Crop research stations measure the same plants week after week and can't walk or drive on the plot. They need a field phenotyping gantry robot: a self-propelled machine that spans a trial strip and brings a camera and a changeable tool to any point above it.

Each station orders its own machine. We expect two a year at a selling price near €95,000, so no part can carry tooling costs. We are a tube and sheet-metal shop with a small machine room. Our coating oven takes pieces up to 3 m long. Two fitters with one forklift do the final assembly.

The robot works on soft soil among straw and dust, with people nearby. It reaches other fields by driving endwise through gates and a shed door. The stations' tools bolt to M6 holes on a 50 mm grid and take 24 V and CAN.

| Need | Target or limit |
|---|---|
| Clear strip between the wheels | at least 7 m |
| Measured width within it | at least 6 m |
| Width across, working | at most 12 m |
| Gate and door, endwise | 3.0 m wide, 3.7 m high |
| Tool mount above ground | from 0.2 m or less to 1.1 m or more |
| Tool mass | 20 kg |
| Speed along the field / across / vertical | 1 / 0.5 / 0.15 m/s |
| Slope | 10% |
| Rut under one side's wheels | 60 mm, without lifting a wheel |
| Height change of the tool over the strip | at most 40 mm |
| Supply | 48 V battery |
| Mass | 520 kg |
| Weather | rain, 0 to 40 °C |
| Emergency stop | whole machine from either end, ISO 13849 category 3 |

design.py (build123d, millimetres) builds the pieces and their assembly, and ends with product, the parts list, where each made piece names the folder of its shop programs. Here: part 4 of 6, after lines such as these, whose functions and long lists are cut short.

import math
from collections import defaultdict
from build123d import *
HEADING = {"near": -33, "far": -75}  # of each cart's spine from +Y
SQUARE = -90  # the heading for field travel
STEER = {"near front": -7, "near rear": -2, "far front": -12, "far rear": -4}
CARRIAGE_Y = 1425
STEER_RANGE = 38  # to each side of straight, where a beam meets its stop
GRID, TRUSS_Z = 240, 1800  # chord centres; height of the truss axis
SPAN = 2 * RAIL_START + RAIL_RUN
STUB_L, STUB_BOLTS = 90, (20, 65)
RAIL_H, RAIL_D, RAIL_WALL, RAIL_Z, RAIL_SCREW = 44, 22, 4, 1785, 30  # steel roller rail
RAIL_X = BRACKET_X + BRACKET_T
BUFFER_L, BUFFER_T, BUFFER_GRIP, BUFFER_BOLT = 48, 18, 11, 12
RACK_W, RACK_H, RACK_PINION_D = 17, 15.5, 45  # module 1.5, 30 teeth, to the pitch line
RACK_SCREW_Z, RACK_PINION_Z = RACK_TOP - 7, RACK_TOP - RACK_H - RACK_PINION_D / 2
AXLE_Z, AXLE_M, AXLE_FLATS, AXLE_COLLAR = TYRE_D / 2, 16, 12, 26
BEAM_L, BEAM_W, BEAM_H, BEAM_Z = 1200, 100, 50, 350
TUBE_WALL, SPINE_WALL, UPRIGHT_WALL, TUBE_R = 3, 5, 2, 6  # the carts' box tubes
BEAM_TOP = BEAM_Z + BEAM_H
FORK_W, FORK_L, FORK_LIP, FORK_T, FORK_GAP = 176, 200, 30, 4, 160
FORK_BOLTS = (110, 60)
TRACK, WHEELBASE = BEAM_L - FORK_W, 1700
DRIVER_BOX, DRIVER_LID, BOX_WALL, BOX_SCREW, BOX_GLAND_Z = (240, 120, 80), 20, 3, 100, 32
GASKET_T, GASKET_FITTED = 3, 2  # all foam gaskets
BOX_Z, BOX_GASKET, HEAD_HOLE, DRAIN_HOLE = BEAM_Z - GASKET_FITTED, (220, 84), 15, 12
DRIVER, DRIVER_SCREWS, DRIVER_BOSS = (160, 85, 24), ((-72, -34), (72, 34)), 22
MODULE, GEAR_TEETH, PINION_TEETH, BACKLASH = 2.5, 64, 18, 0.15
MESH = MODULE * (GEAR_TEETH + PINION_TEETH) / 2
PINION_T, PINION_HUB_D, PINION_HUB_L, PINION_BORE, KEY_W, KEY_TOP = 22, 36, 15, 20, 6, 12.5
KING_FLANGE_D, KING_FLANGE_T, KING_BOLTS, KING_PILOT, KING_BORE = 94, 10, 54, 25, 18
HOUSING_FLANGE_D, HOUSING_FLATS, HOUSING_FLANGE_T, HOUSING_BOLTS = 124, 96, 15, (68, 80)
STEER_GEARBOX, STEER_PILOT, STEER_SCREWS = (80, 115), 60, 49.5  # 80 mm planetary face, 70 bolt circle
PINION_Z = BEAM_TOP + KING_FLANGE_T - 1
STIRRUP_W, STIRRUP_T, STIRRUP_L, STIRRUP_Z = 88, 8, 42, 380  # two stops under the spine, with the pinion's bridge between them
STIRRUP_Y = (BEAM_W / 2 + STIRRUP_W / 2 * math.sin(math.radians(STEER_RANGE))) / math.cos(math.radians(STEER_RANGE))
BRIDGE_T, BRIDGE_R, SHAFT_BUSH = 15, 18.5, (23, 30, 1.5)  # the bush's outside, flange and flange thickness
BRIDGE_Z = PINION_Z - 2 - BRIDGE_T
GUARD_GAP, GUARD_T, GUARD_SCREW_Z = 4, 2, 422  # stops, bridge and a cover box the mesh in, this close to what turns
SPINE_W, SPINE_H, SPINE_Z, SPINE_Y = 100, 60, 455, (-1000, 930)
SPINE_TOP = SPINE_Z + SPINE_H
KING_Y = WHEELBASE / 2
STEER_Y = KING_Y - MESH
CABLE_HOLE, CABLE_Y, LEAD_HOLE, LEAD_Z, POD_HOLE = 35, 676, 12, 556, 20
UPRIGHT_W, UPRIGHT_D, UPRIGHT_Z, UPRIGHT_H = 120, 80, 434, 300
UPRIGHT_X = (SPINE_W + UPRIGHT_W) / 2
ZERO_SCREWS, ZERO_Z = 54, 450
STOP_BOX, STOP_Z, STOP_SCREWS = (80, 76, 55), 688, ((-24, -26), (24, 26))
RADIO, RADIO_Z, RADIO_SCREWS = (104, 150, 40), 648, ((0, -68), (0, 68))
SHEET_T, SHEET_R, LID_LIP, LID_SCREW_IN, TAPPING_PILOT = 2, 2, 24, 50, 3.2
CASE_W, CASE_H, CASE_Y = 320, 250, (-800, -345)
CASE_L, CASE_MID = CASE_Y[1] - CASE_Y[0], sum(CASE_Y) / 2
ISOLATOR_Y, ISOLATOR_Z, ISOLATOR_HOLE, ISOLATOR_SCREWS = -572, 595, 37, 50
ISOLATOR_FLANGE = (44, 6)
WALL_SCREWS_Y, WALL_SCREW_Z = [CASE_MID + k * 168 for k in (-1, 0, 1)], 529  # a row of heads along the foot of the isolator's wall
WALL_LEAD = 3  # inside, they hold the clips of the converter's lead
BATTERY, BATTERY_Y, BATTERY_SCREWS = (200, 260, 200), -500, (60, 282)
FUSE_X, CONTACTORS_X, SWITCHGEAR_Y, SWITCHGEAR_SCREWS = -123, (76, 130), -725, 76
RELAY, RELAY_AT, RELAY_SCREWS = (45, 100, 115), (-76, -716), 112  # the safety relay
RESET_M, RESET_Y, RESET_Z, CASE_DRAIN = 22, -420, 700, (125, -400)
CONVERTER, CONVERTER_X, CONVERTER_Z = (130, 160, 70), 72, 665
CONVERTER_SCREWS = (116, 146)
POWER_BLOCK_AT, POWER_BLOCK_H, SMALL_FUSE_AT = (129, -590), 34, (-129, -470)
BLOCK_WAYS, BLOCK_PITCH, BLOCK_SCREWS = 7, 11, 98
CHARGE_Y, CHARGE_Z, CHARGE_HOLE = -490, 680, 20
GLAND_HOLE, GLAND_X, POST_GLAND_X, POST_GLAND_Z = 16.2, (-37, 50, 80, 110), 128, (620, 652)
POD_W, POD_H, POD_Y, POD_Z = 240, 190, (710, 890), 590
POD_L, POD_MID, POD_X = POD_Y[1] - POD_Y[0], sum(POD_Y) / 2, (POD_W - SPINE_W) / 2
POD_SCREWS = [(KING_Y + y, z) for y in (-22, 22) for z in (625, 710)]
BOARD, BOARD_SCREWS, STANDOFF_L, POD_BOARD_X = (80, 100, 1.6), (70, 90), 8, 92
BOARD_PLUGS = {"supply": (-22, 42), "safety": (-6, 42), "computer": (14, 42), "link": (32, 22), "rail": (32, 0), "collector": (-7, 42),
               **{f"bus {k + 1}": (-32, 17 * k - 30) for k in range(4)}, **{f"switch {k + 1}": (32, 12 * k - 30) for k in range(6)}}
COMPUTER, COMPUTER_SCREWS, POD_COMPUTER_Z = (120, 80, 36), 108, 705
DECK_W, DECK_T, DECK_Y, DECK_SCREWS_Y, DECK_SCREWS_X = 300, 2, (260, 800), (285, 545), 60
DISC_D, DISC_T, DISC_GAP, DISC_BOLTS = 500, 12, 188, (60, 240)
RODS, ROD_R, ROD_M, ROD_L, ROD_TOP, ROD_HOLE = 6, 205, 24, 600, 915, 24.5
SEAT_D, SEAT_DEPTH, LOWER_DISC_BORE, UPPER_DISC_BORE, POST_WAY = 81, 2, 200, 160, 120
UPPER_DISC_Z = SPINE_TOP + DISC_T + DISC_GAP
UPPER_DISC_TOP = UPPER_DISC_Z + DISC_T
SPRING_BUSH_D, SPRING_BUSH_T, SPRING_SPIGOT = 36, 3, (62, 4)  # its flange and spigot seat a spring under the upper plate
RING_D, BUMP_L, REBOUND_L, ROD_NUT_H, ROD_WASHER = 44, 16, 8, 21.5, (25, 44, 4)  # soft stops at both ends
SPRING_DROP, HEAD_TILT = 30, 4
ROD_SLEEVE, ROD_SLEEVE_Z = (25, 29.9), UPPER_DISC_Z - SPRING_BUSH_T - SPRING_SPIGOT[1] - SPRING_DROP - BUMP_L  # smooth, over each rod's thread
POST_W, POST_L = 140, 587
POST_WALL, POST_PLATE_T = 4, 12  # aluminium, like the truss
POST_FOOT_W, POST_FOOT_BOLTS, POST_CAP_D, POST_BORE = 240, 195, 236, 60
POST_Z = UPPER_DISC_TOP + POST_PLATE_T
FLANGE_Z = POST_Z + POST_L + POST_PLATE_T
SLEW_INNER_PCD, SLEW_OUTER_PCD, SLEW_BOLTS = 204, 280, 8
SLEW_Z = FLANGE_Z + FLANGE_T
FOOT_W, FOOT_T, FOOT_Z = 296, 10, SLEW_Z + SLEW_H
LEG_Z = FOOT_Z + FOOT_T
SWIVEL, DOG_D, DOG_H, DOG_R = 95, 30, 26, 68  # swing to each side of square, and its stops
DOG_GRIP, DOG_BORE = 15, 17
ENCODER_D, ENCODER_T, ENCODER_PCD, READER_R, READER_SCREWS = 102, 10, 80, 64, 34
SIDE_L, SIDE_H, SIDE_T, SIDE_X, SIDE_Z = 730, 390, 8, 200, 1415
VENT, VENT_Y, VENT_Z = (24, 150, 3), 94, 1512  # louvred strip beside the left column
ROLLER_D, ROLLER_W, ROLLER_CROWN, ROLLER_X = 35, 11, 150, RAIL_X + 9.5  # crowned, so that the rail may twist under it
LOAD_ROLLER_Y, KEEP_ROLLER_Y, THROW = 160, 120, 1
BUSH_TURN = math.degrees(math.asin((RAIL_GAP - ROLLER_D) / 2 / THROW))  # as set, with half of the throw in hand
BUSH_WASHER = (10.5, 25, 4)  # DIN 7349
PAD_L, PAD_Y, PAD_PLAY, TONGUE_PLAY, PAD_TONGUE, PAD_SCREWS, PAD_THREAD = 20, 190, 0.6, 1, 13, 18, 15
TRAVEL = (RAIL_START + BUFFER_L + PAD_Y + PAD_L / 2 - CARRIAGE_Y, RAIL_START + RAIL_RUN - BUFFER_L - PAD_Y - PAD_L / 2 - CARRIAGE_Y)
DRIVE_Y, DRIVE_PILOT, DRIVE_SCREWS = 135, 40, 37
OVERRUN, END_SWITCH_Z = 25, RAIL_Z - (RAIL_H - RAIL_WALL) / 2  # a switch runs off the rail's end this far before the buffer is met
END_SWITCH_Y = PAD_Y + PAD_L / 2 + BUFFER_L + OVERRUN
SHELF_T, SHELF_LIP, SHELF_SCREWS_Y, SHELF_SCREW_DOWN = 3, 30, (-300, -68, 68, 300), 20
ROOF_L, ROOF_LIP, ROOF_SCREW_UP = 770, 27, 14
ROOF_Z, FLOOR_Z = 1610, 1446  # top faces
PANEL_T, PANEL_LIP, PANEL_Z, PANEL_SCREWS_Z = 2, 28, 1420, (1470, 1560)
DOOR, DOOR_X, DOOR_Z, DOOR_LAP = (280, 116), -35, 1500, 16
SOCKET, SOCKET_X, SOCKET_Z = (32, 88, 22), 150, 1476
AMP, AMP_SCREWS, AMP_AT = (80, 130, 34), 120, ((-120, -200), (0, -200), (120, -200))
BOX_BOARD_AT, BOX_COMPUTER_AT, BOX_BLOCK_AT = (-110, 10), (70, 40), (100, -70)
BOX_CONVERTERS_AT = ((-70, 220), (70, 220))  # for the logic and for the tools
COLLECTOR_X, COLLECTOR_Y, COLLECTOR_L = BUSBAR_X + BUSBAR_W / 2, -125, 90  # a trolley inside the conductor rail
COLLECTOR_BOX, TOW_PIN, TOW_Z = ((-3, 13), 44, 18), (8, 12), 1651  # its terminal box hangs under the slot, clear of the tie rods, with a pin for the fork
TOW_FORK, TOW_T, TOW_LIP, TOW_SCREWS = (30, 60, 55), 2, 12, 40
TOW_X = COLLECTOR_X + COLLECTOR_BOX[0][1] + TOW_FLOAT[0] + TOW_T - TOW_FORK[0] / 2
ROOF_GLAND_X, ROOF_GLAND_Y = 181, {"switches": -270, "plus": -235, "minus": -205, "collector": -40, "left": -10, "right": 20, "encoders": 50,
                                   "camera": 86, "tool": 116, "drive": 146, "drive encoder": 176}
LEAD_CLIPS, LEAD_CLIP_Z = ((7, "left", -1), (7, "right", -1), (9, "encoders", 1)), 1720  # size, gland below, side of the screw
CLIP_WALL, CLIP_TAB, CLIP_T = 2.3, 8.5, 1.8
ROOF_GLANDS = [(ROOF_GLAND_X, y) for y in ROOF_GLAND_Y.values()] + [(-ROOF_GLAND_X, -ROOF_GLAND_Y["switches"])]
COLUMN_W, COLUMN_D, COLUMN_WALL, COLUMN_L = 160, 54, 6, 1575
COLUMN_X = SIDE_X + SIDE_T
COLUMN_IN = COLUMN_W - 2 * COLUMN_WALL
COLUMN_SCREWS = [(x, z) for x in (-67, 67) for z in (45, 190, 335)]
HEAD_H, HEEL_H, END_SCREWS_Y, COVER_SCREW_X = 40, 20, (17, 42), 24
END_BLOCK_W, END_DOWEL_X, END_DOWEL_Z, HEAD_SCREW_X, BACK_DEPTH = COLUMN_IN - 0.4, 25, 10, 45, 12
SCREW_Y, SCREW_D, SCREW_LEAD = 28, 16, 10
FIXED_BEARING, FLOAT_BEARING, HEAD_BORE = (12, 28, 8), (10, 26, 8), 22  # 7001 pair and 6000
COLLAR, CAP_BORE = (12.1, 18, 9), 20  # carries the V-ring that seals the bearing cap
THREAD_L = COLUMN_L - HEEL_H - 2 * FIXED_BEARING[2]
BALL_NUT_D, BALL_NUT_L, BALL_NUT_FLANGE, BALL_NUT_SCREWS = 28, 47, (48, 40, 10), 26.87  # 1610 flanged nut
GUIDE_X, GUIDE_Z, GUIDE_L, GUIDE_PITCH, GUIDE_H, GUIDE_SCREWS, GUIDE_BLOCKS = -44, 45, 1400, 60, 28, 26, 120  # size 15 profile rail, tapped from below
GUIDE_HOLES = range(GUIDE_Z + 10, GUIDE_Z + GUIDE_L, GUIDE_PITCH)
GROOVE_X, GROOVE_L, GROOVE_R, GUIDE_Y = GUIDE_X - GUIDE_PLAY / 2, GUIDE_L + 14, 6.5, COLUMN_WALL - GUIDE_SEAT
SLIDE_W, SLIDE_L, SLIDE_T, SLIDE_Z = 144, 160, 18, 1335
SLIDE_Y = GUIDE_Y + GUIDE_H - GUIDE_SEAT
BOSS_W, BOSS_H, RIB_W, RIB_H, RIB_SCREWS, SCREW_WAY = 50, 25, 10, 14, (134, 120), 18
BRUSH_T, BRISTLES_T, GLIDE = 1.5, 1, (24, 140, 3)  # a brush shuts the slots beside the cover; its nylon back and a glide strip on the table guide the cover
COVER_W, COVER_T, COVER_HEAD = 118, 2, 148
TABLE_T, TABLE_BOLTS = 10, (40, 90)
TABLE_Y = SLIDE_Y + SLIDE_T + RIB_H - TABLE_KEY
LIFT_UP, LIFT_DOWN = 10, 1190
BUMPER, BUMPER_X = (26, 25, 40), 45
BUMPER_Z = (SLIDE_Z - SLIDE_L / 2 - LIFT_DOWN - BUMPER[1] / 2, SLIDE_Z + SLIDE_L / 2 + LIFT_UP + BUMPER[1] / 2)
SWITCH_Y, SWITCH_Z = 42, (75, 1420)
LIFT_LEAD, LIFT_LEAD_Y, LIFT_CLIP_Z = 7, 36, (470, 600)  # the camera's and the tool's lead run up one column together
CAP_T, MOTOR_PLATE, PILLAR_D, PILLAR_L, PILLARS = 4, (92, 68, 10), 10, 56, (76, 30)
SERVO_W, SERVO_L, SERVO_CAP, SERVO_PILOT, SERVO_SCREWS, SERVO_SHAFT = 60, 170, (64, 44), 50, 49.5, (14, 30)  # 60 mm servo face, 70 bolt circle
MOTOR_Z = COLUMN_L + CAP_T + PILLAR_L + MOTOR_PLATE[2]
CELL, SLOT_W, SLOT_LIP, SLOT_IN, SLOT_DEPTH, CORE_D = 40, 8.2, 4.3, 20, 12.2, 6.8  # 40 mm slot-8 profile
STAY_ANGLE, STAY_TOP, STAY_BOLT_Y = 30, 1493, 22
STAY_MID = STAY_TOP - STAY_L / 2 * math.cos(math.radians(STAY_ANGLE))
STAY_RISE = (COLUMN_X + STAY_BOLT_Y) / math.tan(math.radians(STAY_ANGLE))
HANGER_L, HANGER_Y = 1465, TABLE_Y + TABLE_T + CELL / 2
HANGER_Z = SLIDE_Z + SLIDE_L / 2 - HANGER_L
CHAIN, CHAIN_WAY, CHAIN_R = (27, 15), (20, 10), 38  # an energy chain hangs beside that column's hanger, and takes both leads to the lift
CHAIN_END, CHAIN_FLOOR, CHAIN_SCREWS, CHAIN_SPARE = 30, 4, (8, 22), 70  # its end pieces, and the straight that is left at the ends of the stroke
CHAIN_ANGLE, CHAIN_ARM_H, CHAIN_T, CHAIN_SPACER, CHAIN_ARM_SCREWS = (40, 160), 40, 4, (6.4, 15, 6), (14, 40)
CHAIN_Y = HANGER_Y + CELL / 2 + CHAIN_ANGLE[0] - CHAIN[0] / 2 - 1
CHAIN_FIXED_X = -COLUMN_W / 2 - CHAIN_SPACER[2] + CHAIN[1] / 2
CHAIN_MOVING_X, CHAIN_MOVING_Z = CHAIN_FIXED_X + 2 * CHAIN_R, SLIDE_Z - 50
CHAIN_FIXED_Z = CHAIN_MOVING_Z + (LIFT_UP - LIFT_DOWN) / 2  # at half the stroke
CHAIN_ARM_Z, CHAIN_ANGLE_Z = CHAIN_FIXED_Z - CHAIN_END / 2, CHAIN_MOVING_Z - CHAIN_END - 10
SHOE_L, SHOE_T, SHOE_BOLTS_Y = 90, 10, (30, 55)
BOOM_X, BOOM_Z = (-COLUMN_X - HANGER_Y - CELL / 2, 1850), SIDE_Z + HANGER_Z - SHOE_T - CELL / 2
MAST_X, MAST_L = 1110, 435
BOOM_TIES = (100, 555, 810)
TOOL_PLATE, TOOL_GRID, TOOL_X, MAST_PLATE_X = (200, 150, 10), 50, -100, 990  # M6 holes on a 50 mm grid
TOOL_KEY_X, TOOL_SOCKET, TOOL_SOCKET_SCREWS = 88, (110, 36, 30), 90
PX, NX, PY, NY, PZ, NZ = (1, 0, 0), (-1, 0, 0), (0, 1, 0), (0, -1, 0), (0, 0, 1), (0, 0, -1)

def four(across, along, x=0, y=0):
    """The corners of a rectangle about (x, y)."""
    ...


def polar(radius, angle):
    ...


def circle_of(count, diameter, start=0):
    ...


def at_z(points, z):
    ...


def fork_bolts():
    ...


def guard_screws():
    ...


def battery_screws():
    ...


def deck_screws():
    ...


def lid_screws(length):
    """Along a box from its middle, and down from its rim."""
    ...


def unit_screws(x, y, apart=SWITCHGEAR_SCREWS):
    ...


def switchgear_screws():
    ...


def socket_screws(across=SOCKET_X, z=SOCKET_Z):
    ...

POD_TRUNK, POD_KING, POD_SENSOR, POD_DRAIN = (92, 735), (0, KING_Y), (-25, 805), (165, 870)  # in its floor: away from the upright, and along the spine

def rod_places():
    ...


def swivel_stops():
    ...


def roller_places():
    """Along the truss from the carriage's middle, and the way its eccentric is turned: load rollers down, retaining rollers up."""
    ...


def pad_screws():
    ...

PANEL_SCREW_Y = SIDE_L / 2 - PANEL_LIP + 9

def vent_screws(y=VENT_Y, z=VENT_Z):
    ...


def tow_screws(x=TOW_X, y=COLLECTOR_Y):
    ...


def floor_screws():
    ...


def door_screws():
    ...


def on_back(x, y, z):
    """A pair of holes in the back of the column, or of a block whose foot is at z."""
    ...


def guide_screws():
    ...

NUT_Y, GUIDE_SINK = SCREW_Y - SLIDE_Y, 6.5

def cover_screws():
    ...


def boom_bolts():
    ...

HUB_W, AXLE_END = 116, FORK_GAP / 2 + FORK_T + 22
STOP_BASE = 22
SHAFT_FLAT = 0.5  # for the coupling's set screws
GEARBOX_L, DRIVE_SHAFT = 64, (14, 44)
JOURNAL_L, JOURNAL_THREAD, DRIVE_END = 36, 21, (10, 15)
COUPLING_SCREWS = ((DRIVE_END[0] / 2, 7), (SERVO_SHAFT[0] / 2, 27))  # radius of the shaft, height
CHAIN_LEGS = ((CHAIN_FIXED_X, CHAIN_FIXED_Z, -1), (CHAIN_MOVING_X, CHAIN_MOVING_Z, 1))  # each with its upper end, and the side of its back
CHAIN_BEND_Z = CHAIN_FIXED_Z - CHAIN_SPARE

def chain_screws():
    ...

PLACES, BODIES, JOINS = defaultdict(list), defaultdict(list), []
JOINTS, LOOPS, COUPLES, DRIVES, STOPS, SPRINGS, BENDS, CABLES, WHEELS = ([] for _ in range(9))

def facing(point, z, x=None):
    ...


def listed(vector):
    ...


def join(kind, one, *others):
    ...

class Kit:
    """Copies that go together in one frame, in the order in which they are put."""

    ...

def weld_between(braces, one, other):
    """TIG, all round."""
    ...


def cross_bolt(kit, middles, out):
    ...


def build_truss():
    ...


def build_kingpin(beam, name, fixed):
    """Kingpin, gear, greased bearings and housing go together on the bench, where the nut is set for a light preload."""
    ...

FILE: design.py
def build_beam(cart, name, end):
    """A steering beam with its two wheels; its +Y points to the middle of the cart."""
    body = name + " beam"
    beam = cart.aside(body, Pos(0, end * KING_Y, 0) * Rot(0, 0, STEER[name] + (180 if end > 0 else 0)), body)
    tube = beam.put("Beam", Pos(0, 0, BEAM_Z))
    beam.sleeves("Beam sleeve", tube, at_z(fork_bolts(), BEAM_Z))
    beam.sleeves("Kingpin sleeve", tube, at_z(four(KING_BOLTS, KING_BOLTS), BEAM_Z))
    beam.rivet_nuts(6, tube, [(x, 0, BEAM_Z) for x in (-BOX_SCREW, BOX_SCREW)], NZ)
    kingpin, gear = build_kingpin(beam, name, cart.body)
    beam.take(kingpin, PZ, 20)
    beam.fasten("Cap screw M8x70", at_z(four(KING_BOLTS, KING_BOLTS), BEAM_Z), NZ)
    for side in (-1, 1):
        out, x = (side, 0, 0), side * TRACK / 2
        join("press", tube, beam.put("Beam plug", facing((side * BEAM_L / 2, 0, BEAM_Z + BEAM_H / 2), out, PY), out, 20))
        wheel = f"{name} {'left' if side * end > 0 else 'right'} wheel"
        fork = beam.aside(wheel, Pos(x, 0, 0))
        crown = fork.put("Fork crown", Pos(0, 0, BEAM_Z))
        for way in (-1, 1):
            join("weld", crown, fork.put("Fork cheek", facing((way * FORK_GAP / 2, 0, AXLE_Z), (way, 0, 0), (0, way, 0)), NZ, 40))
        beam.take(fork, NZ, 20)
        beam.fasten("Button screw M8x65", at_z(four(*FORK_BOLTS, x), BEAM_TOP), PZ)
        beam.fasten("Lock nut M8", at_z(four(*FORK_BOLTS, x), BEAM_Z - FORK_T), NZ, 20)
        hub = beam.aside(wheel + " hub", facing((x, 0, AXLE_Z), PX, PY), wheel)
        axle, shell = hub.unit([("Hub motor axle", body), ("Hub motor shell", wheel)], Location())
        tyre = hub.put("Tyre", Location(), PZ, 2 * AXLE_END)
        join("press", shell, tyre)
        beam.take(hub, NZ, 200)
        for way in (-1, 1):
            beam.fasten("Lock nut M16", [(x + way * (FORK_GAP / 2 + FORK_T), 0, AXLE_Z)], (way, 0, 0), 25)
        beam.joint(wheel, "hinge", body, wheel, (x, 0, AXLE_Z), (end, 0, 0))
        DRIVES.append({"joint": wheel, "by": [axle, shell], "rated": 30, "peak": 60, "speed": 390, "brake": True})
        WHEELS.append([wheel, tyre])
    join("glue", tube, beam.put("Driver box gasket", Pos(0, 0, BEAM_Z - GASKET_T), NZ, 20))
    beam.put("Driver box", Pos(0, 0, BOX_Z), NZ, 20)
    beam.fasten("Button screw M6x20", [(x, 0, BOX_Z - BOX_WALL) for x in (-BOX_SCREW, BOX_SCREW)], NZ, 70)
    beam.put("Wheel driver", facing((0, 0, BOX_Z - DRIVER_BOSS), NZ, PX), NZ, 60)
    beam.fasten("Cap screw M4x12", at_z(DRIVER_SCREWS, BOX_Z - DRIVER_BOSS - 3), NZ, 50)
    for side in (-1, 1):
        beam.glands([(side * DRIVER_BOX[0] / 2, 0, BOX_Z - BOX_GLAND_Z)], (side, 0, 0), BOX_WALL)
    beam.grommets("Box drain", beam.put("Driver box lid", Pos(0, 0, BOX_Z), NZ, 20), [(0, 0, BOX_Z - DRIVER_BOX[2])], NZ)
    return beam, tube, gear


def at_kingpin(end):
    """Its +Y points from the kingpin to the middle of the cart."""
    return Pos(0, end * KING_Y, 0) * Rot(0, 0, 180 if end > 0 else 0)


def weld_stirrup(cart, spine, end):
    """The steering's two stops and the pinion's bridge."""
    stirrup = cart.aside(f"stirrup {end}", at_kingpin(end))
    bridge = stirrup.put("Pinion bridge", Pos(0, MESH, BRIDGE_Z))
    stops = [stirrup.put("Steering stop", facing((x - STIRRUP_T / 2, 0, STIRRUP_Z), PX, PY), (x / abs(x), 0, 0), 20) for x in guard_screws()]
    cart.take(stirrup, NZ, 20)
    weld_between(stops, bridge, spine)
    return bridge, stops


def build_steering(cart, name, end, bridge, stops):
    """Pinion and gearmotor at one end of the spine, then the beam."""
    body, turning, y, ratio = name + " beam", name + " pinion", end * KING_Y, GEAR_TEETH / PINION_TEETH
    join("press", bridge, cart.put("Shaft bush", Pos(0, end * STEER_Y, BRIDGE_Z + BRIDGE_T), PZ, 130))
    pitch, lag = 360 / PINION_TEETH, STEER[name] * ratio
    spin = Rot(0, 0, round((90 * end + lag) / pitch) * pitch - lag)  # in mesh, with the set screw toward the open side
    hub = cart.within(Pos(0, end * STEER_Y, PINION_Z) * spin, turning)
    pinion = cart.put("Steering pinion", Pos(0, end * STEER_Y, PINION_Z) * spin, (0, -end, 0), 80, turning)
    face = Pos(0, end * STEER_Y, SPINE_Z + SPINE_WALL)
    motor, shaft = cart.step([cart.copy("Steering motor", face), cart.copy("Steering motor shaft", face * spin, turning)], PZ, 130)
    cart.fasten("Cap screw M6x12", at_z(four(STEER_SCREWS, STEER_SCREWS, 0, end * STEER_Y), SPINE_Z), NZ)
    hub.fasten("Set screw M6x10", [(-PINION_BORE / 2 - 10, 0, PINION_T + PINION_HUB_L / 2)], NX)
    beam, tube, gear = build_beam(cart, name, end)
    cart.take(beam, NZ, 190)
    cart.fasten("Button screw M8x75", at_z(four(*HOUSING_BOLTS, 0, y), SPINE_TOP), PZ)
    guard, rear = cart.within(at_kingpin(end)), STIRRUP_Y + STIRRUP_L
    guard.put("Pinion cover", facing((0, rear, BRIDGE_Z), PY, NX), PY, 20)  # once the teeth have their open-gear grease
    guard.fasten("Button screw M4x10", [(x, rear + GUARD_T, GUARD_SCREW_Z) for x in guard_screws()], PY)
    steering, swing = name + " steering", [way * STEER_RANGE - STEER[name] for way in (-1, 1)]
    cart.joint(steering, "hinge", cart.body, body, (0, y, SPINE_Z), PZ, range=swing)
    cart.joint(turning, "hinge", cart.body, turning, (0, end * STEER_Y, SPINE_Z), PZ)
    STOPS.extend({"joint": steering, "at": at, "between": [tube, stop]} for at, stop in zip(swing, stops))
    COUPLES.append({"follows": turning, "drive": steering, "ratio": -ratio, "between": [pinion, gear]})
    DRIVES.append({"joint": steering, "by": [motor, shaft], "rated": 240, "peak": 600, "speed": 20, "brake": True})
    return beam, motor


def put_lid(kit, box, w, length, x, y, z):
    lid = kit.aside(box + " lid", Pos(x, y, z))
    sheet = lid.put(box + " lid")
    join("glue", sheet, *lid.put_all(box + " gasket", [Pos(0, end * (length - SHEET_T) / 2) for end in (-1, 1)], NZ, 30))
    kit.take(lid, PZ, 40)
    for side in (-1, 1):
        kit.fasten("Tapping screw 4.2x9.5", [(x + side * (w / 2 + SHEET_T), y + dy, z - down) for dy, down in lid_screws(length)], (side, 0, 0))


def put_standoffs(kit, sheet, x, y, z):
    join("press", sheet, *kit.put_all("Standoff M3x8", [Pos(*p, z) for p in four(*BOARD_SCREWS, x, y)], NZ, 12))


def put_board(kit, piece, x, y, z, travel):
    kit.put(piece, Pos(x, y, z + STANDOFF_L), PZ, travel)
    kit.fasten("Cap screw M3x6", at_z(four(*BOARD_SCREWS, x, y), z + STANDOFF_L + BOARD[2]), PZ, travel)


def build_enclosure(cart, side, hand):
    case, floor = cart.aside("enclosure"), SPINE_TOP + SHEET_T
    tub = case.put(f"Enclosure {hand}", Pos(0, CASE_MID, SPINE_TOP))
    front_y = CASE_Y[0] + (SHEET_T if side < 0 else 0)
    join("weld", tub, case.put("Enclosure front", facing((0, front_y, SPINE_TOP), (0, side, 0), (-side, 0, 0)), NY, 20))
    join("weld", tub, case.put("Enclosure back", facing((0, CASE_Y[1], SPINE_TOP), NY, PX), PY, 20))
    case.glands([(-side * x, CASE_Y[0], LEAD_Z) for x in GLAND_X], NY, SHEET_T)
    case.glands([(x, CASE_Y[1], z) for x in (-POST_GLAND_X, POST_GLAND_X) for z in POST_GLAND_Z], PY, SHEET_T)
    case.put("Converter", facing((-side * CONVERTER_X, CASE_Y[0], CONVERTER_Z), NY, PX), NY, 200)
    case.fasten("Tapping screw 4.2x9.5", [(x, CASE_Y[0] - 3, z) for x, z in four(*CONVERTER_SCREWS, -side * CONVERTER_X, CONVERTER_Z)], NY)
    switch = facing((-CASE_W / 2, ISOLATOR_Y, ISOLATOR_Z), NX, PZ)
    case.put("Isolator", switch, NX, 50)
    case.bolts(5, 16, [(-CASE_W / 2 - ISOLATOR_FLANGE[1], ISOLATOR_Y, ISOLATOR_Z + z) for z in (-ISOLATOR_SCREWS / 2, ISOLATOR_SCREWS / 2)], NX, ISOLATOR_FLANGE[1] + SHEET_T, 50)
    case.put("Isolator key", switch, NX, 30)
    case.put_all(f"P-clip {WALL_LEAD}", [facing((SHEET_T - CASE_W / 2, y, WALL_SCREW_Z + CLIP_TAB + WALL_LEAD / 2), PX, NZ) for y in WALL_SCREWS_Y], PX, 50)
    case.fasten("Button screw M5x12", [(-CASE_W / 2, y, WALL_SCREW_Z) for y in WALL_SCREWS_Y], NX)
    case.fasten("Lock nut M5", [(SHEET_T + CLIP_T - CASE_W / 2, y, WALL_SCREW_Z) for y in WALL_SCREWS_Y], PX, 50)
    case.grommets("Floor drain", tub, [(*CASE_DRAIN, SPINE_TOP)], NZ)
    case.put("Fuse holder", Pos(FUSE_X, SWITCHGEAR_Y, floor), PZ, CASE_H)
    case.put("Safety relay", Pos(*RELAY_AT, floor), PZ, CASE_H)
    case.put_all("Contactor", [Pos(x, SWITCHGEAR_Y, floor) for x in CONTACTORS_X], PZ, CASE_H)
    case.put("Power block", Pos(*POWER_BLOCK_AT, floor), PZ, CASE_H)
    case.put("Converter fuse", Pos(*SMALL_FUSE_AT, floor), PZ, CASE_H)
    case.fasten("Cap screw M5x16", at_z(switchgear_screws(), floor + 3), PZ, CASE_H)
    case.fasten("Lock nut M5", at_z(switchgear_screws(), SPINE_TOP), NZ, 13)
    case.put("Reset button", facing((-side * CASE_W / 2, RESET_Y, RESET_Z), (-side, 0, 0)), (-side, 0, 0), 45)
    case.fasten("Reset nut", [(-side * (CASE_W / 2 - SHEET_T), RESET_Y, RESET_Z)], (side, 0, 0), 45)
    if side < 0:
        case.put("Charging socket", facing((CASE_W / 2, CHARGE_Y, CHARGE_Z), PX, PY), PX, 20)
        case.fasten("Tapping screw 4.2x9.5", [(CASE_W / 2 + 3, y, z) for y, z in socket_screws(CHARGE_Y, CHARGE_Z)], PX)
    cart.take(case, PZ, 240)
    cart.put("Battery", Pos(0, BATTERY_Y, floor), PZ, CASE_H)
    cart.fasten("Button screw M6x12", at_z(battery_screws(), floor + 3), PZ)


def seal_spine(cart, name, end, spine, motor):
    """Where gearbox and leads pass the deck or the enclosure's floor and the spine's top wall."""
    top = SPINE_TOP + SHEET_T
    cart.grommets(f"{name.capitalize()} spine grommet", spine, [(0, end * CABLE_Y, top)], PZ)
    join("press", motor, cart.put("Gearbox seal", Pos(0, end * STEER_Y, top), PZ, 200))


def build_computer_housing(cart, side, hand, motor):
    pod, x = cart.aside("computer housing"), -side * POD_X
    tub = pod.put(f"Computer housing {hand}", Pos(x, POD_MID, POD_Z))
    join("weld", tub, pod.put("Housing wall", facing((x, POD_Y[0] + SHEET_T, POD_Z), NY, PX), NY, 20))
    join("weld", tub, pod.put("Housing wall", facing((x, POD_Y[1], POD_Z), NY, PX), PY, 20))
    put_standoffs(pod, tub, -side * POD_BOARD_X, POD_MID, POD_Z)
    for piece, (across, y), way in (("Trunk grommet", POD_TRUNK, PZ), ("Kingpin grommet", POD_KING, PZ), ("Sensor grommet", POD_SENSOR, PZ), ("Floor drain", POD_DRAIN, NZ)):
        pod.grommets(piece, tub, [(-side * across, y, POD_Z + SHEET_T * (way == PZ))], way)
    join("press", motor, cart.put("Motor seal", facing((0, STEER_Y, POD_Z), NZ), PZ, 130))
    cart.take(pod, PZ, 160)
    cart.fasten("Button screw M6x16", [(side * (SPINE_W / 2 - SHEET_T), y, z) for y, z in POD_SCREWS], (-side, 0, 0))
    put_board(cart, "Cart board", -side * POD_BOARD_X, POD_MID, POD_Z, POD_H)
    wall = x - side * POD_W / 2
    cart.put("Cart computer", facing((wall + side * SHEET_T, POD_MID, POD_COMPUTER_Z), (side, 0, 0), (0, side, 0)), PZ, 130)
    cart.fasten("Button screw M4x8", [(wall, POD_MID + y, POD_COMPUTER_Z) for y in (-COMPUTER_SCREWS / 2, COMPUTER_SCREWS / 2)], (-side, 0, 0))
    put_lid(cart, "Housing", POD_W, POD_L, x, POD_MID, POD_Z + POD_H)


def build_post(cart, name):
    """The post on its upper spring plate, with the swivel and the foot of the truss."""
    post = cart.aside("post", body=name + " post")
    foot = post.put("Post foot", Pos(0, 0, POST_Z - POST_PLATE_T))
    tube = post.put("Post", Pos(0, 0, POST_Z), PZ, 20)
    join("weld", tube, foot, post.put("Post cap", Pos(0, 0, POST_Z + POST_L), PZ, 20))
    plate = post.put("Upper spring plate", Pos(0, 0, UPPER_DISC_Z), NZ, 20)
    post.fasten("Cap screw M10x25", at_z(four(POST_FOOT_BOLTS, POST_FOOT_BOLTS), POST_Z), PZ)
    bushes = post.put_all("Spring bush", [Pos(p) for p in at_z(rod_places(), UPPER_DISC_Z)], NZ, 20)
    join("press", plate, *bushes)
    post.put("Post flange", Pos(0, 0, FLANGE_Z), PZ, 20)
    stops = post.fasten("Swivel stop", at_z(swivel_stops(), SLEW_Z), PZ, 20)
    post.fasten("Cap screw M10x30", at_z(swivel_stops(), SLEW_Z + DOG_GRIP), PZ)
    post.put("Swivel encoder reader", Pos(0, -READER_R, SLEW_Z), PZ, 20)
    post.fasten("Cap screw M4x12", [(x, -READER_R, SLEW_Z + 3) for x in (-READER_SCREWS / 2, READER_SCREWS / 2)], PZ)
    unturned = Rot(0, 0, -HEADING[name])
    post.step([post.copy("Slewing ring inner", Pos(0, 0, SLEW_Z)), post.copy("Slewing ring outer", unturned * Pos(0, 0, SLEW_Z), "truss")], PZ, 50)
    post.fasten_each("Cap screw M8x50", at_z(circle_of(SLEW_BOLTS, SLEW_INNER_PCD, 22.5), POST_Z + POST_L), NZ)

    seat = post.aside("truss foot", unturned * Pos(0, 0, FOOT_Z), "truss")
    seat.put("Foot plate")
    striker = seat.put("Swivel stop", facing((DOG_R, 0, 0), NZ), NZ, 20)
    seat.fasten("Cap screw M10x25", [(DOG_R, 0, -DOG_GRIP)], NZ)
    seat.put("Swivel encoder ring", Pos(0, 0, -ENCODER_T), NZ, 20)
    seat.fasten("Cap screw M4x20", at_z(circle_of(3, ENCODER_PCD, 60), -ENCODER_T), NZ)
    seat.put_all("Leg stub", [facing((x, y, FOOT_T), PZ, (x, y, 0)) for x, y in four(GRID, GRID)], PZ, 40)
    seat.fasten_each("Lock nut M12", at_z(four(GRID, GRID), 0), NZ, 25)
    post.take(seat, PZ, 50)
    post.within(unturned * Pos(0, 0, FOOT_Z), "truss").fasten("Cap screw M8x25", at_z(circle_of(SLEW_BOLTS, SLEW_OUTER_PCD, 22.5), FOOT_T), PZ)
    swing = [SQUARE - HEADING[name] + way * SWIVEL for way in (-1, 1)]
    post.joint(name + " swivel", "hinge", "truss", post.body, (0, 0, SLEW_Z), PZ, range=swing)
    STOPS.extend({"joint": name + " swivel", "at": at, "between": [stop, striker]} for at, stop in zip(swing, stops))
    return post, plate, bushes

def build_cart(name, y, side):
    """side: where the uprights stand, which is toward the span."""
    hand = "left" if side < 0 else "right"
    cart = Kit(name + " cart", name + " cart", Pos(0, y, 0) * Rot(0, 0, HEADING[name]))
    spine, x, face = cart.put("Spine", Pos(0, 0, SPINE_Z)), side * UPRIGHT_X, -UPRIGHT_D / 2
    uprights = {end: cart.put(piece, Pos(x, end * KING_Y, UPRIGHT_Z), (side, 0, 0), 20) for end, piece in ((-1, f"Front upright {hand}"), (1, f"Rear upright {hand}"))}
    join("weld", spine, *uprights.values())
    cart.sleeves("Gearbox well", spine, [(0, end * STEER_Y, SPINE_Z) for end in (-1, 1)])
    stirrups = {end: weld_stirrup(cart, spine, end) for end in (-1, 1)}
    cart.sleeves("Spine sleeve", spine, [p for end in (-1, 1) for p in at_z(four(*HOUSING_BOLTS, 0, end * KING_Y), SPINE_Z)])
    cart.sleeves("Plate sleeve", spine, at_z(four(*DISC_BOLTS), SPINE_Z))
    cart.rivet_nuts(6, uprights[1], [(side * SPINE_W / 2, y, z) for y, z in POD_SCREWS], (-side, 0, 0))
    for end, screws, z in ((-1, STOP_SCREWS, STOP_Z), (1, RADIO_SCREWS, RADIO_Z)):
        cart.rivet_nuts(4, uprights[end], [(x + dx, end * KING_Y + face, z + dz) for dx, dz in screws], NY)
    for end in (-1, 1):
        join("press", spine, cart.put("Spine plug", facing((0, SPINE_Y[end > 0], SPINE_Z + SPINE_H / 2), (0, end, 0), PX), (0, end, 0), 20))
        cart.grommets("Sensor grommet", uprights[end], [(side * SPINE_W / 2, end * KING_Y - UPRIGHT_D / 4, LEAD_Z)], (-side, 0, 0))
        cart.put("Steering sensor", facing((x, end * KING_Y + face + UPRIGHT_WALL, ZERO_Z), PY, PX), NZ, 50)
        cart.fasten("Button screw M6x16", [(x + dx, end * KING_Y + face, ZERO_Z) for dx in (-ZERO_SCREWS / 2, ZERO_SCREWS / 2)], NY)
        join("press", uprights[end], cart.put("Upright plug", Pos(x, end * KING_Y, UPRIGHT_Z + UPRIGHT_H), PZ, 20))
    beams, motors = zip(*[build_steering(cart, f"{name} {where}", end, *stirrups[end]) for where, end in (("front", -1), ("rear", 1))])

    cart.put("Deck", Pos(0, DECK_Y[0], SPINE_TOP), PZ, 230)
    seal_spine(cart, name, 1, spine, motors[1])
    station = facing((x, face - KING_Y, STOP_Z), NY, PX)
    cart.put("Stop station", station, NY, 20)
    cart.fasten("Cap screw M4x16", [(x + dx, face - KING_Y - 3, STOP_Z + dz) for dx, dz in STOP_SCREWS], NY, 30)
    cart.fasten("Cable gland", [(x, face - KING_Y - STOP_BASE / 2 - 1, STOP_Z - STOP_BOX[1] / 2)], NZ, 12)
    cart.unit([("Stop station lid", None), ("Stop button", None)], station, NY, 40)
    cart.put("Radio stop receiver", facing((x, face + KING_Y, RADIO_Z), NY, PX), NY, 20)
    cart.fasten("Cap screw M4x16", [(x + dx, face + KING_Y - 3, RADIO_Z + dz) for dx, dz in RADIO_SCREWS], NY)
    if name == "far":
        cart.put("Charger", Pos(0, sum(DECK_SCREWS_Y) / 2, SPINE_TOP + DECK_T), PZ, 20)
    cart.fasten("Button screw M6x12", at_z(deck_screws(), SPINE_TOP + DECK_T + (3 if name == "far" else 0)), PZ)
    build_computer_housing(cart, side, hand, motors[1])
    build_enclosure(cart, side, hand)
    seal_spine(cart, name, -1, spine, motors[0])
    put_lid(cart, "Enclosure", CASE_W, CASE_L, 0, CASE_MID, SPINE_TOP + CASE_H)

    low, high = SPINE_TOP + DISC_T - SEAT_DEPTH, UPPER_DISC_Z - SPRING_BUSH_T
    cart.put("Lower spring plate", Pos(0, 0, SPINE_TOP), PZ, 20)
    cart.fasten("Cap screw M10x90", at_z(four(*DISC_BOLTS), SPINE_TOP + DISC_T), PZ)
    cart.fasten("Lock nut M10", at_z(four(*DISC_BOLTS), SPINE_Z), NZ, 25)
    cart.fasten(f"Threaded rod M{ROD_M}x{ROD_L}", at_z(rod_places(), ROD_TOP), PZ, 240)
    cart.fasten("Nut M24", at_z(rod_places(), SPINE_TOP), NZ, 210)
    cart.fasten("Nut M24", at_z(rod_places(), low), PZ, 430)
    washer = ROD_WASHER[2]
    cart.fasten("Nut M24", at_z(rod_places(), ROD_SLEEVE_Z - washer - ROD_NUT_H), PZ, 300)
    cart.fasten("Washer M24", at_z(rod_places(), ROD_SLEEVE_Z - washer), PZ, 280)
    sleeves = cart.fasten("Rod sleeve", at_z(rod_places(), ROD_SLEEVE_Z), PZ, 280)
    bumps = cart.fasten("Bump ring", at_z(rod_places(), ROD_SLEEVE_Z), PZ, 280)
    springs = cart.fasten("Post spring", at_z(rod_places(), low), PZ, 430)
    post, plate, bushes = build_post(cart, name)
    cart.take(post, PZ, 230)
    rebounds = cart.fasten_each("Rebound ring", at_z(rod_places(), UPPER_DISC_TOP), PZ, 200)
    for tube, *rings in zip(sleeves, bumps, rebounds):
        join("press", tube, *rings)
    cart.fasten_each("Washer M24", at_z(rod_places(), UPPER_DISC_TOP + REBOUND_L), PZ, 200)
    cart.fasten_each("Lock nut M24", at_z(rod_places(), UPPER_DISC_TOP + REBOUND_L + washer), PZ, 200)  # run down the long rods, they draw the springs together
    # The head tilts about the nuts on its high side, which is a drop of its middle and a turn. It pitches as it rolls, but only the roll is listed
    head = name + " springs"
    cart.joint(head, "turn-slide", post.body, cart.body, (0, 0, UPPER_DISC_Z + (DISC_T - SPRING_DROP) / 2), PZ, about=cart.way(PY),
               range={"slide": [0, SPRING_DROP], "turn": [-HEAD_TILT, HEAD_TILT]}, after={head + ".slide": SPRING_DROP / 2})
    STOPS.extend({"joint": head + ".slide", "at": at, "between": pair} for at, pair in ((0, [rebounds[0], plate]), (SPRING_DROP, [bumps[0], bushes[0]])))
    SPRINGS.extend({"copy": spring, "from": [cart.body, cart.point((*p, low))], "to": [post.body, cart.point((*p, high))]} for spring, p in zip(springs, rod_places()))
    return cart, wire_cart(cart, post, beams, side, name)


def build_side(carriage, side):
    """A side plate with its four rollers and two pads; its +X points outward."""
    plate = carriage.aside(f"side {side}", Rot(0, 0, 0 if side > 0 else 180))
    sheet = plate.put("Drive side plate" if side > 0 else "Side plate", facing((SIDE_X, 0, SIDE_Z), PX, PY))
    for along, way in roller_places():
        name, (dy, dz) = f"roller {len(PLACES['Roller']) + 1}", polar(THROW, way * BUSH_TURN)
        y, z = along + dy, RAIL_Z + dz
        plate.put("Eccentric bush", facing((SIDE_X, along, RAIL_Z), PX, (0, dy, dz)), NX, 20)
        plate.unit([("Roller", name), ("Roller stud", None)], facing((ROLLER_X, y, z), PX), NX, 55)
        plate.fasten("Bush washer", [(COLUMN_X, y, z)], PX, 25)
        plate.fasten("Lock nut M10", [(COLUMN_X + BUSH_WASHER[2], y, z)], PX, 25)
        plate.joint(name, "hinge", "carriage", name, (ROLLER_X, y, z), PX)
    plate.put_all("Guide pad", [facing((SIDE_X, y, RAIL_Z), NX, PY) for y in (-PAD_Y, PAD_Y)], NX, 20)
    plate.fasten("Button screw M5x20", [(COLUMN_X, y, z) for y, z in pad_screws()], PX)
    if side > 0:
        servo, shaft = plate.unit([("Carriage servo", None), ("Carriage servo shaft", "carriage pinion")], facing((COLUMN_X, DRIVE_Y, RACK_PINION_Z), PX, PY), PX, 50)
        plate.fasten("Cap screw M5x16", [(SIDE_X, y, z) for y, z in four(DRIVE_SCREWS, DRIVE_SCREWS, DRIVE_Y, RACK_PINION_Z)], NX)
        pinion = plate.put("Rack pinion", facing((RAIL_X + 2, DRIVE_Y, RACK_PINION_Z), PX, PY), NX, 40, "carriage pinion")
        plate.within(body="carriage pinion").fasten("Set screw M6x10", [(RAIL_X + RACK_W + 12, DRIVE_Y - DRIVE_SHAFT[0] / 2 - 10, RACK_PINION_Z)], NY)
        plate.limit_switches([(RAIL_X + RAIL_D + 2, y, END_SWITCH_Z) for y in (-END_SWITCH_Y, END_SWITCH_Y)], PX, COLUMN_X - RAIL_X - RAIL_D - 2)
        for d, gland, way in LEAD_CLIPS:  # they keep the lift's leads off the rail
            plate.clip(d, (SIDE_X, ROOF_GLAND_Y[gland], LEAD_CLIP_Z), NX, (0, way, 0))
        plate.joint("carriage pinion", "hinge", "carriage", "carriage pinion", (SIDE_X, DRIVE_Y, RACK_PINION_Z), PX)
        COUPLES.append({"follows": "carriage pinion", "drive": "carriage", "ratio": 360 / (math.pi * RACK_PINION_D), "between": [pinion, "Rack-1"], "unit": True})
        DRIVES.append({"joint": "carriage", "by": [servo, shaft], "rated": 500, "peak": 1200, "speed": 500, "brake": True})
    else:
        plate.put("Vent", facing((COLUMN_X, VENT_Y, VENT_Z), PX, PY), PX, 10)
        plate.fasten("Button screw M4x10", [(COLUMN_X + VENT[2], y, z) for y, z in vent_screws()], PX)
    return plate, sheet


def build_column(carriage, side):
    """One linear unit, without its cover and table."""
    turning = "left screw" if side < 0 else "right screw"
    column = carriage.aside(turning + " column", Rot(0, 0, 0 if side > 0 else 180) * Pos(COLUMN_X, 0, SIDE_Z) * Rot(0, 0, -90))
    column.put("Chain column" if side > 0 else "Column")
    blocks = [column.copy("Guide block", Pos(GUIDE_X, GUIDE_Y, SLIDE_Z + z), "lift") for z in (-GUIDE_BLOCKS / 2, GUIDE_BLOCKS / 2)]
    column.step([column.copy("Guide rail", Pos(GUIDE_X, GUIDE_Y, GUIDE_Z)), *blocks], PY, COLUMN_D)
    column.fasten("Countersunk screw M5x12", [(GUIDE_X, 0, z) for z in GUIDE_HOLES], NY)

    spindle, shoulder, low = column.aside("spindle", Pos(0, SCREW_Y, 0), "lift"), HEEL_H + THREAD_L, SLIDE_Z - SLIDE_L / 2
    screw, ball_nut = spindle.step([spindle.copy("Ball screw", Pos(0, 0, shoulder), turning), spindle.copy("Ball nut", Pos(0, 0, low))], None, 0)
    slide = spindle.put("Lift slide", Pos(0, -NUT_Y, SLIDE_Z), PZ, 360)
    spindle.fasten("Cap screw M5x20", at_z(four(BALL_NUT_SCREWS, BALL_NUT_SCREWS), low - BALL_NUT_FLANGE[2]), NZ)
    join("press", screw, spindle.unit([("Heel bearing outer", "carriage"), ("Heel bearing inner", turning)], Pos(0, 0, HEEL_H - FLOAT_BEARING[2]), NZ, 20)[1])
    column.take(spindle, PY, COLUMN_D)
    column.within(body="lift").fasten("Cap screw M4x16", [(x, SLIDE_Y + SLIDE_T - GUIDE_SINK, SLIDE_Z + z) for x, z in guide_screws()], PY)

    heel = column.put("Heel block", Pos(0, SCREW_Y, 0), NZ, 30)
    for way in (-1, 1):
        column.fasten("Button screw M6x16", [(way * COLUMN_W / 2, y, HEEL_H / 2) for y in END_SCREWS_Y], (way, 0, 0))
    column.dowels(6, 16, heel, on_back(END_DOWEL_X, 0, 0), NY)
    head = column.put("Head block", Pos(0, SCREW_Y, COLUMN_L - HEAD_H), PZ, 90)
    column.fasten("Button screw M6x16", on_back(HEAD_SCREW_X, 0, COLUMN_L - HEAD_H), NY)
    column.dowels(6, 16, head, on_back(END_DOWEL_X, 0, COLUMN_L - HEAD_H), NY)
    for k in (0, 1):
        column.unit([("Head bearing outer", None), ("Head bearing inner", turning)], Pos(0, SCREW_Y, shoulder + k * FIXED_BEARING[2]), PZ, 60)
    column.put("Bearing cap", Pos(0, SCREW_Y, COLUMN_L), PZ, 45)
    collar = column.put("Seal collar", Pos(0, SCREW_Y, COLUMN_L), PZ, 45, turning)
    join("press", collar, column.put("V-ring", Pos(0, SCREW_Y, COLUMN_L + CAP_T), PZ, 45, turning))
    column.put("Screw nut", Pos(0, SCREW_Y, COLUMN_L + COLLAR[2]), PZ, 45, turning)
    column.put("Coupling", Pos(0, SCREW_Y, COLUMN_L + JOURNAL_THREAD), PZ, 25, turning)
    column.fasten("Motor pillar", at_z(four(*PILLARS, 0, SCREW_Y), COLUMN_L + CAP_T), PZ, 20)
    motor = column.aside("motor", Pos(0, SCREW_Y, MOTOR_Z))
    motor.put("Motor plate", Pos(0, 0, -MOTOR_PLATE[2]))
    servo, _, shaft = motor.unit([("Lift servo", None), ("Lift servo cap", None), ("Lift servo shaft", turning)], Location(), PZ, 40)
    motor.fasten("Cap screw M5x16", at_z(four(SERVO_SCREWS, SERVO_SCREWS), -MOTOR_PLATE[2]), NZ)
    column.take(motor, PZ, 30)
    column.within(body=turning).fasten("Set screw M4x8", [(0, SCREW_Y + r - SHAFT_FLAT + 8, COLUMN_L + JOURNAL_THREAD + z) for r, z in COUPLING_SCREWS], PY)
    column.fasten("Cap screw M5x80", at_z(four(*PILLARS, 0, SCREW_Y), MOTOR_Z), PZ)
    column.limit_switches([(COLUMN_IN / 2, SWITCH_Y, z) for z in SWITCH_Z], PX, COLUMN_WALL)
    column.joint(turning, "hinge", "carriage", turning, (0, SCREW_Y, COLUMN_L), PZ)
    COUPLES.append({"follows": turning, "drive": "lift", "ratio": -360 / SCREW_LEAD, "between": [screw, ball_nut], "unit": True})
    if side < 0:
        DRIVES.append({"joint": "lift", "by": [servo, shaft], "rated": 700, "peak": 2000, "speed": 150, "brake": True})  # the other column's motor runs in step and gives as much again
    return column, slide


def build_boom(carriage):
    boom, top, t = carriage.aside("boom", Pos(0, 0, BOOM_Z), "lift"), CELL / 2, TOOL_PLATE[2]
    bar = boom.put("Boom")
    for x, end, travel in ((TOOL_X, NX, 320), (MAST_PLATE_X, PX, 960)):
        boom.slot_nuts((x - TOOL_GRID, x + TOOL_GRID), NZ, end, travel)
        plate = boom.aside(f"tool plate at {x}", Pos(x, 0, -top - t))
        plate.dowels(8, 14, plate.put("Tool plate"), [(dx, 0, 14) for dx in (-TOOL_KEY_X, TOOL_KEY_X)], PZ)
        boom.take(plate, NZ, 20)
        boom.fasten("Countersunk screw M8x20", [(x + dx, 0, -top - t) for dx in (-TOOL_GRID, TOOL_GRID)], NZ)
    xs = [TOOL_X + way * TOOL_SOCKET_SCREWS / 2 for way in (-1, 1)]
    boom.slot_nuts(xs, PZ, NX, 320)
    boom.put("Tool socket", Pos(TOOL_X, 0, top), PZ, 20)
    boom.fasten("Button screw M8x12", [(x, 0, top + 3) for x in xs], PZ)
    mast = boom.put("Mast", Pos(MAST_X, 0, top), PZ, 20)
    boom.slot_screws(65, [(MAST_X, 0, -top)], NZ)
    boom.put("Camera", Pos(MAST_X, 0, top + MAST_L), PZ, 20)
    boom.fasten("Button screw M8x20", [(MAST_X, 0, top + MAST_L + 5)], PZ)
    for profile, place in (*[(bar, facing((x, 0, 0), PX, NZ)) for x in BOOM_TIES], (mast, Pos(MAST_X, 0, MAST_L - 100))):
        join("tie", profile, boom.put("Boom cable tie", place, in_place="tied"))
    return boom


def put_chain(column, lift, hanger):
    """The energy chain between its arm on the column and its angle on the hanger, and what holds the leads on either side of it."""
    wall, face = -COLUMN_W / 2, HANGER_Y + CELL / 2
    arm = wall - CHAIN_SPACER[2]
    lift.put("Chain angle", Pos(CHAIN_MOVING_X + CHAIN[1] / 2, face, CHAIN_ANGLE_Z), PY, 20)
    lift.fasten("Button screw M8x55", [(x, face + CHAIN_T, z) for x, z in four(*TABLE_BOLTS, 0, SLIDE_Z) if x > 0], PY)
    column.fasten("Chain spacer", [(wall, y, CHAIN_ARM_Z) for y in CHAIN_ARM_SCREWS], NX, 10)
    column.put("Chain arm", facing((arm - CHAIN_T, 0, CHAIN_ARM_Z), PX, PY), NX, 10)
    column.fasten("Button screw M6x16", [(arm - CHAIN_T, y, CHAIN_ARM_Z) for y in CHAIN_ARM_SCREWS], NX)
    for kit, (x, top, side) in zip((column, lift), CHAIN_LEGS):
        end = kit.within(Pos(x, CHAIN_Y, top) * Rot(0, 0, 0 if side > 0 else 180))
        end.put("Energy chain end", Location(), (0, side, 0), 40)
        end.fasten("Button screw M4x8", [(dx + CHAIN_T, 0, z) for dx, _, z in chain_screws()], PX)
    for y in (CHAIN_Y + way * (CHAIN[0] - CHAIN[1]) / 2 for way in (-1, 1)):  # the links' two side bands; their bend sinks by half the lift's stroke
        hanging = [(CHAIN_FIXED_X, y, CHAIN_FIXED_Z - CHAIN_END), *[(x, y, CHAIN_BEND_Z - CHAIN_R) for x, _, _ in CHAIN_LEGS]]
        cable(CHAIN[1], "black plastic", column.at(*hanging), lift.at((CHAIN_MOVING_X, y, CHAIN_MOVING_Z - CHAIN_END)), radius=CHAIN_R)
    for z in LIFT_CLIP_Z:
        column.clip(2 * LIFT_LEAD, (wall, LIFT_LEAD_Y, z), NX, NY)
    join("tie", hanger, *[lift.put("Hanger cable tie", Pos(0, HANGER_Y, HANGER_Z + k * HANGER_L / 5) * Rot(0, 0, 90), in_place="tied") for k in range(1, 5)])


def build_carriage(robot):
    """The carriage is built on the rails, so its steps are the robot's own."""
    carriage = robot.within(Pos(0, CARRIAGE_Y, 0), "carriage")
    roof = carriage.aside("roof", Pos(0, 0, ROOF_Z))
    top = roof.put("Carriage roof", Pos(0, 0, -SHELF_T))
    roof.glands(at_z(ROOF_GLANDS, 0), PZ, SHELF_T)
    roof.put("Tow fork", Pos(TOW_X, COLLECTOR_Y), PZ, 20)
    roof.bolts(4, 12, at_z(tow_screws(), TOW_T), PZ, SHELF_T + TOW_T)
    carriage.take(roof, NZ, 60)
    LOOPS.append({"between": ["carriage", "collector"], "type": "slot", "at": carriage.point((TOW_X + (TOW_FORK[0] - TOW_T) / 2, COLLECTOR_Y, TOW_Z)), "axis": list(PX), "along": list(PZ)})
    walls = [top]
    for side in (-1, 1):
        plate, sheet = build_side(carriage, side)
        carriage.take(plate, (side, 0, 0), 60)
        join("glue", top, sheet)  # roof, sides and end panels are bedded in sealant; the floor is not, so that it drains and comes off
        walls.append(sheet)
    for side in (-1, 1):
        carriage.fasten("Button screw M6x10", [(side * (SIDE_X - SHELF_T), y, ROOF_Z + ROOF_SCREW_UP) for y in SHELF_SCREWS_Y], (-side, 0, 0))
    panels = [carriage.within(Rot(0, 0, turn) * Pos(0, -SIDE_L / 2, 0)) for turn in (0, 180)]
    for panel in panels:
        sheet = panel.put("End panel", Pos(0, 0, PANEL_Z), NY, 40)
        join("glue", sheet, *walls, panel.put("Door gasket", facing((DOOR_X, 0, DOOR_Z), NY, PX), NY, 20))
        for side in (-1, 1):
            panel.fasten("Button screw M6x10", [(side * (SIDE_X - PANEL_T), SIDE_L / 2 - PANEL_SCREW_Y, z) for z in PANEL_SCREWS_Z], (-side, 0, 0))
    floor = carriage.aside("floor", Pos(0, 0, FLOOR_Z))
    tray = floor.put("Carriage floor")
    put_standoffs(floor, tray, *BOX_BOARD_AT, -SHELF_T)
    put_board(floor, "Carriage board", *BOX_BOARD_AT, -SHELF_T, 20)
    floor.put_all("Servo driver", [Pos(*p) for p in AMP_AT], PZ, 20)
    floor.put("Carriage computer", Pos(*BOX_COMPUTER_AT), PZ, 20)
    floor.put_all("Converter", [Pos(*p) for p in BOX_CONVERTERS_AT], PZ, 20)
    floor.bolts(4, 12, at_z(floor_screws(), 3), PZ, SHELF_T + 3)
    floor.put("Power block", Pos(*BOX_BLOCK_AT), PZ, 20)
    floor.bolts(5, 16, at_z(unit_screws(*BOX_BLOCK_AT, BLOCK_SCREWS), 3), PZ, SHELF_T + 3)
    carriage.take(floor, NZ, 130)
    for side in (-1, 1):
        carriage.fasten("Button screw M6x10", [(side * (SIDE_X - SHELF_T), y, FLOOR_Z - SHELF_SCREW_DOWN) for y in SHELF_SCREWS_Y], (-side, 0, 0))
    for panel in panels:
        panel.put("Service door", facing((DOOR_X, -GASKET_FITTED, DOOR_Z), NY, PX), NY, 20)
        panel.fasten("Tapping screw 4.2x9.5", [(x, -GASKET_FITTED - PANEL_T, z) for x, z in door_screws()], NY)
        panel.put("Payload socket", facing((SOCKET_X, 0, SOCKET_Z), NY, PX), NY, 20)
        panel.fasten("Tapping screw 4.2x9.5", [(x, -3, z) for x, z in socket_screws()], NY)

    columns, slides = {}, {}
    for side in (-1, 1):
        unit, slides[side] = build_column(carriage, side)
        carriage.take(unit, (side, 0, 0), 20)
        column = columns[side] = carriage.within(carriage.frame.inverse() * unit.frame)
        column.fasten("Button screw M6x12", [(x, COLUMN_WALL, z) for x, z in COLUMN_SCREWS], PY, COLUMN_D)
        buffers = column.put_all("Lift buffer", [facing((BUMPER_X, COLUMN_WALL, z), PY, PX) for z in BUMPER_Z], PY, COLUMN_D)
        column.fasten("Cap screw M6x25", [(BUMPER_X, COLUMN_WALL + BUFFER_GRIP, z) for z in BUMPER_Z], PY, COLUMN_D)  # the lower one goes on into the side plate
        column.fasten("Lock nut M6", [(BUMPER_X, 0, BUMPER_Z[1])], NY, 12)
        STOPS.extend({"joint": "lift", "at": at, "between": [slides[side], buffer]} for at, buffer in zip((-LIFT_DOWN, LIFT_UP), buffers))
    for turn in (0, 180):
        ties, y = carriage.within(Rot(0, 0, turn) * Pos(0, 0, SIDE_Z)), -(COLUMN_W + CELL) / 2
        ties.put("Top bar", Pos(0, y, COLUMN_L - HEAD_H / 2), NY, 20)
        ties.slot_screws(65, [(side * (COLUMN_X + dx), y - CELL / 2, COLUMN_L - HEAD_H / 2) for side in (-1, 1) for dx in END_SCREWS_Y], NY)
        ties.put("Column stay", Pos(0, y, STAY_MID) * Rot(0, 90 - STAY_ANGLE, 0), NY, 20)
        ends = [(side * (COLUMN_X + STAY_BOLT_Y), STAY_MID - side * STAY_RISE) for side in (-1, 1)]
        ties.slot_screws(60, [(x, y - CELL / 2, z) for x, z in ends], NY)
        ties.fasten("Lock nut M8", [(x, -COLUMN_IN / 2, z) for x, z in ends], PY, 10)
    for side, column in columns.items():
        cover = column.aside(f"cover {side}")
        sheet = cover.put("Column cover", facing((0, COLUMN_D, 0), PY, NX))
        brush = cover.put("Brush strip", Pos(0, COLUMN_D, 0), NY, 20)
        join("glue", sheet, brush)
        BENDS.append([brush, slides[side]])
        column.take(cover, PY, 20)
        column.fasten("Button screw M4x10", [(x, COLUMN_D + COVER_T, z) for x, z in cover_screws()], PY)
        lift = column.within(body="lift")
        table = lift.aside(f"table {side}", facing((0, TABLE_Y, SLIDE_Z), PY, PX))
        join("glue", table.put("Lift table"), table.put("Glide strip", Pos(0, 0, -GLIDE[2]), NZ, 20))
        lift.take(table, PY, 20)
        lift.fasten("Button screw M5x16", [(x, TABLE_Y + TABLE_T, z) for x, z in four(*RIB_SCREWS, 0, SLIDE_Z)], PY)
        hanger = lift.put("Lift hanger", Pos(0, HANGER_Y, HANGER_Z), PY, 20)
        lift.slot_screws(55, [(x, HANGER_Y + CELL / 2, z) for x, z in four(*TABLE_BOLTS, 0, SLIDE_Z) if side < 0 or x < 0], PY)
        lift.put("Boom shoe", Pos(0, HANGER_Y, HANGER_Z - SHOE_T), NZ, 20)
        lift.fasten("Countersunk screw M8x25", [(x, HANGER_Y, HANGER_Z - SHOE_T) for x in (-CELL / 2, CELL / 2)], NZ)
        if side > 0:
            put_chain(column, lift, hanger)
    boom = build_boom(carriage)
    carriage.take(boom, NZ, 20)
    carriage.within(body="lift").slot_screws(55, [(x, 0, BOOM_Z - CELL / 2) for x in boom_bolts()], NZ)
    carriage.joint("carriage", "slide", "truss", "carriage", (0, 0, RAIL_Z), PY, range=list(TRAVEL))
    carriage.joint("lift", "slide", "carriage", "lift", (0, 0, SIDE_Z + SLIDE_Z), PZ, range=[-LIFT_DOWN, LIFT_UP])
    STOPS.extend({"joint": "carriage", "at": at, "between": [f"Guide pad-{3 + k}", f"Rail buffer-{3 + k}"]} for k, at in enumerate(TRAVEL))
    wire_carriage(carriage)


def build_robot():
    robot = Kit("robot", "truss", Location())
    truss = build_truss()
    (near, near_links), (far, far_links) = build_cart("near", 0, -1), build_cart("far", SPAN, 1)
    robot.take(near)
    robot.take(far, PY, WHEELBASE)
    robot.take(truss, PZ, STUB_L + 20)
    for (d, finish, near_half), (_, _, far_half) in zip(near_links, far_links):
        cable(d, finish, near_half, far_half[::-1])
    for y0 in (0, SPAN):
        for x, y in four(GRID, GRID):
            cross_bolt(robot, [(x, y0 + y, LEG_Z + z) for z in STUB_BOLTS], (x, y, 0))
    build_carriage(robot)
    return robot


# ---------------------------------------------------------------- cables
RED, DARK, GREY, WHITE, ORANGE, BLUE = "#b3202a rubber", "black rubber", "#77797c rubber", "#d8d8d4 rubber", "#e8642c rubber", "#4c6a9c rubber"
POLES = ((-1, RED), (1, DARK))
# A gland that takes several leads has an insert with a hole for each. Inserts and plugs aren't drawn


def cable(d, finish, *legs, radius=0):
    """A cable along the corners of its way; each is rounded as far as the straights beside it allow."""
    bodies, corners = zip(*(corner for leg in legs for corner in leg))
    runs = [b - a for a, b in zip(corners, corners[1:])]
    need = [0, *((radius or 3.2 * d) * math.tan(math.radians(a.get_angle(b)) / 2) for a, b in zip(runs, runs[1:])), 0]
    through = []
    for k, run in enumerate(runs):
        for end, way in ((k, 1), (k + 1, -1)):
            share = min([1] + [runs[min(end, n)].length / max(need[end] + need[n], 1e-6) for n in (end - 1, end + 1) if 0 <= n < len(corners)])
            point = corners[end] + run.normalized() * way * need[end] * share
            if not through or (point - Vector(through[-1][1])).length > 2 or end == len(runs):
                through.append([bodies[end], [round(v, 1) for v in point], listed(run.normalized())])
    CABLES.append({"d": d, "finish": finish, "through": through})


def level(point, z):
    return point[0], point[1], z


def over(start, end, z):
    """From one terminal to that height, across, and on to the next."""
    return [start, level(start, z), level(end, z), end]


def plug(name, x, y, z):
    """A socket of the board whose stand-offs start at x, y, z."""
    return x + BOARD_PLUGS[name][0], y + BOARD_PLUGS[name][1], z + STANDOFF_L + BOARD[2] + 1


def wire_beam(beam):
    z, axle = BOX_Z - BOX_GLAND_Z, TRACK / 2 - AXLE_END
    for side in (-1, 1):
        for d, finish, y, sag in ((6.5, DARK, -1.7, 80), (3, RED, 3.3, 25)):  # phases and Hall sensors; brake
            way = [(74, z), (150, z), (175, z), (265, z - sag), (axle - 15, BEAM_Z + 15), (axle - 15, AXLE_Z + 90), (axle - 45, AXLE_Z + 45), (axle - 45, AXLE_Z), (axle, AXLE_Z)]
            cable(d, finish, beam.at(*[(side * x, y, height) for x, height in way]), radius=45)
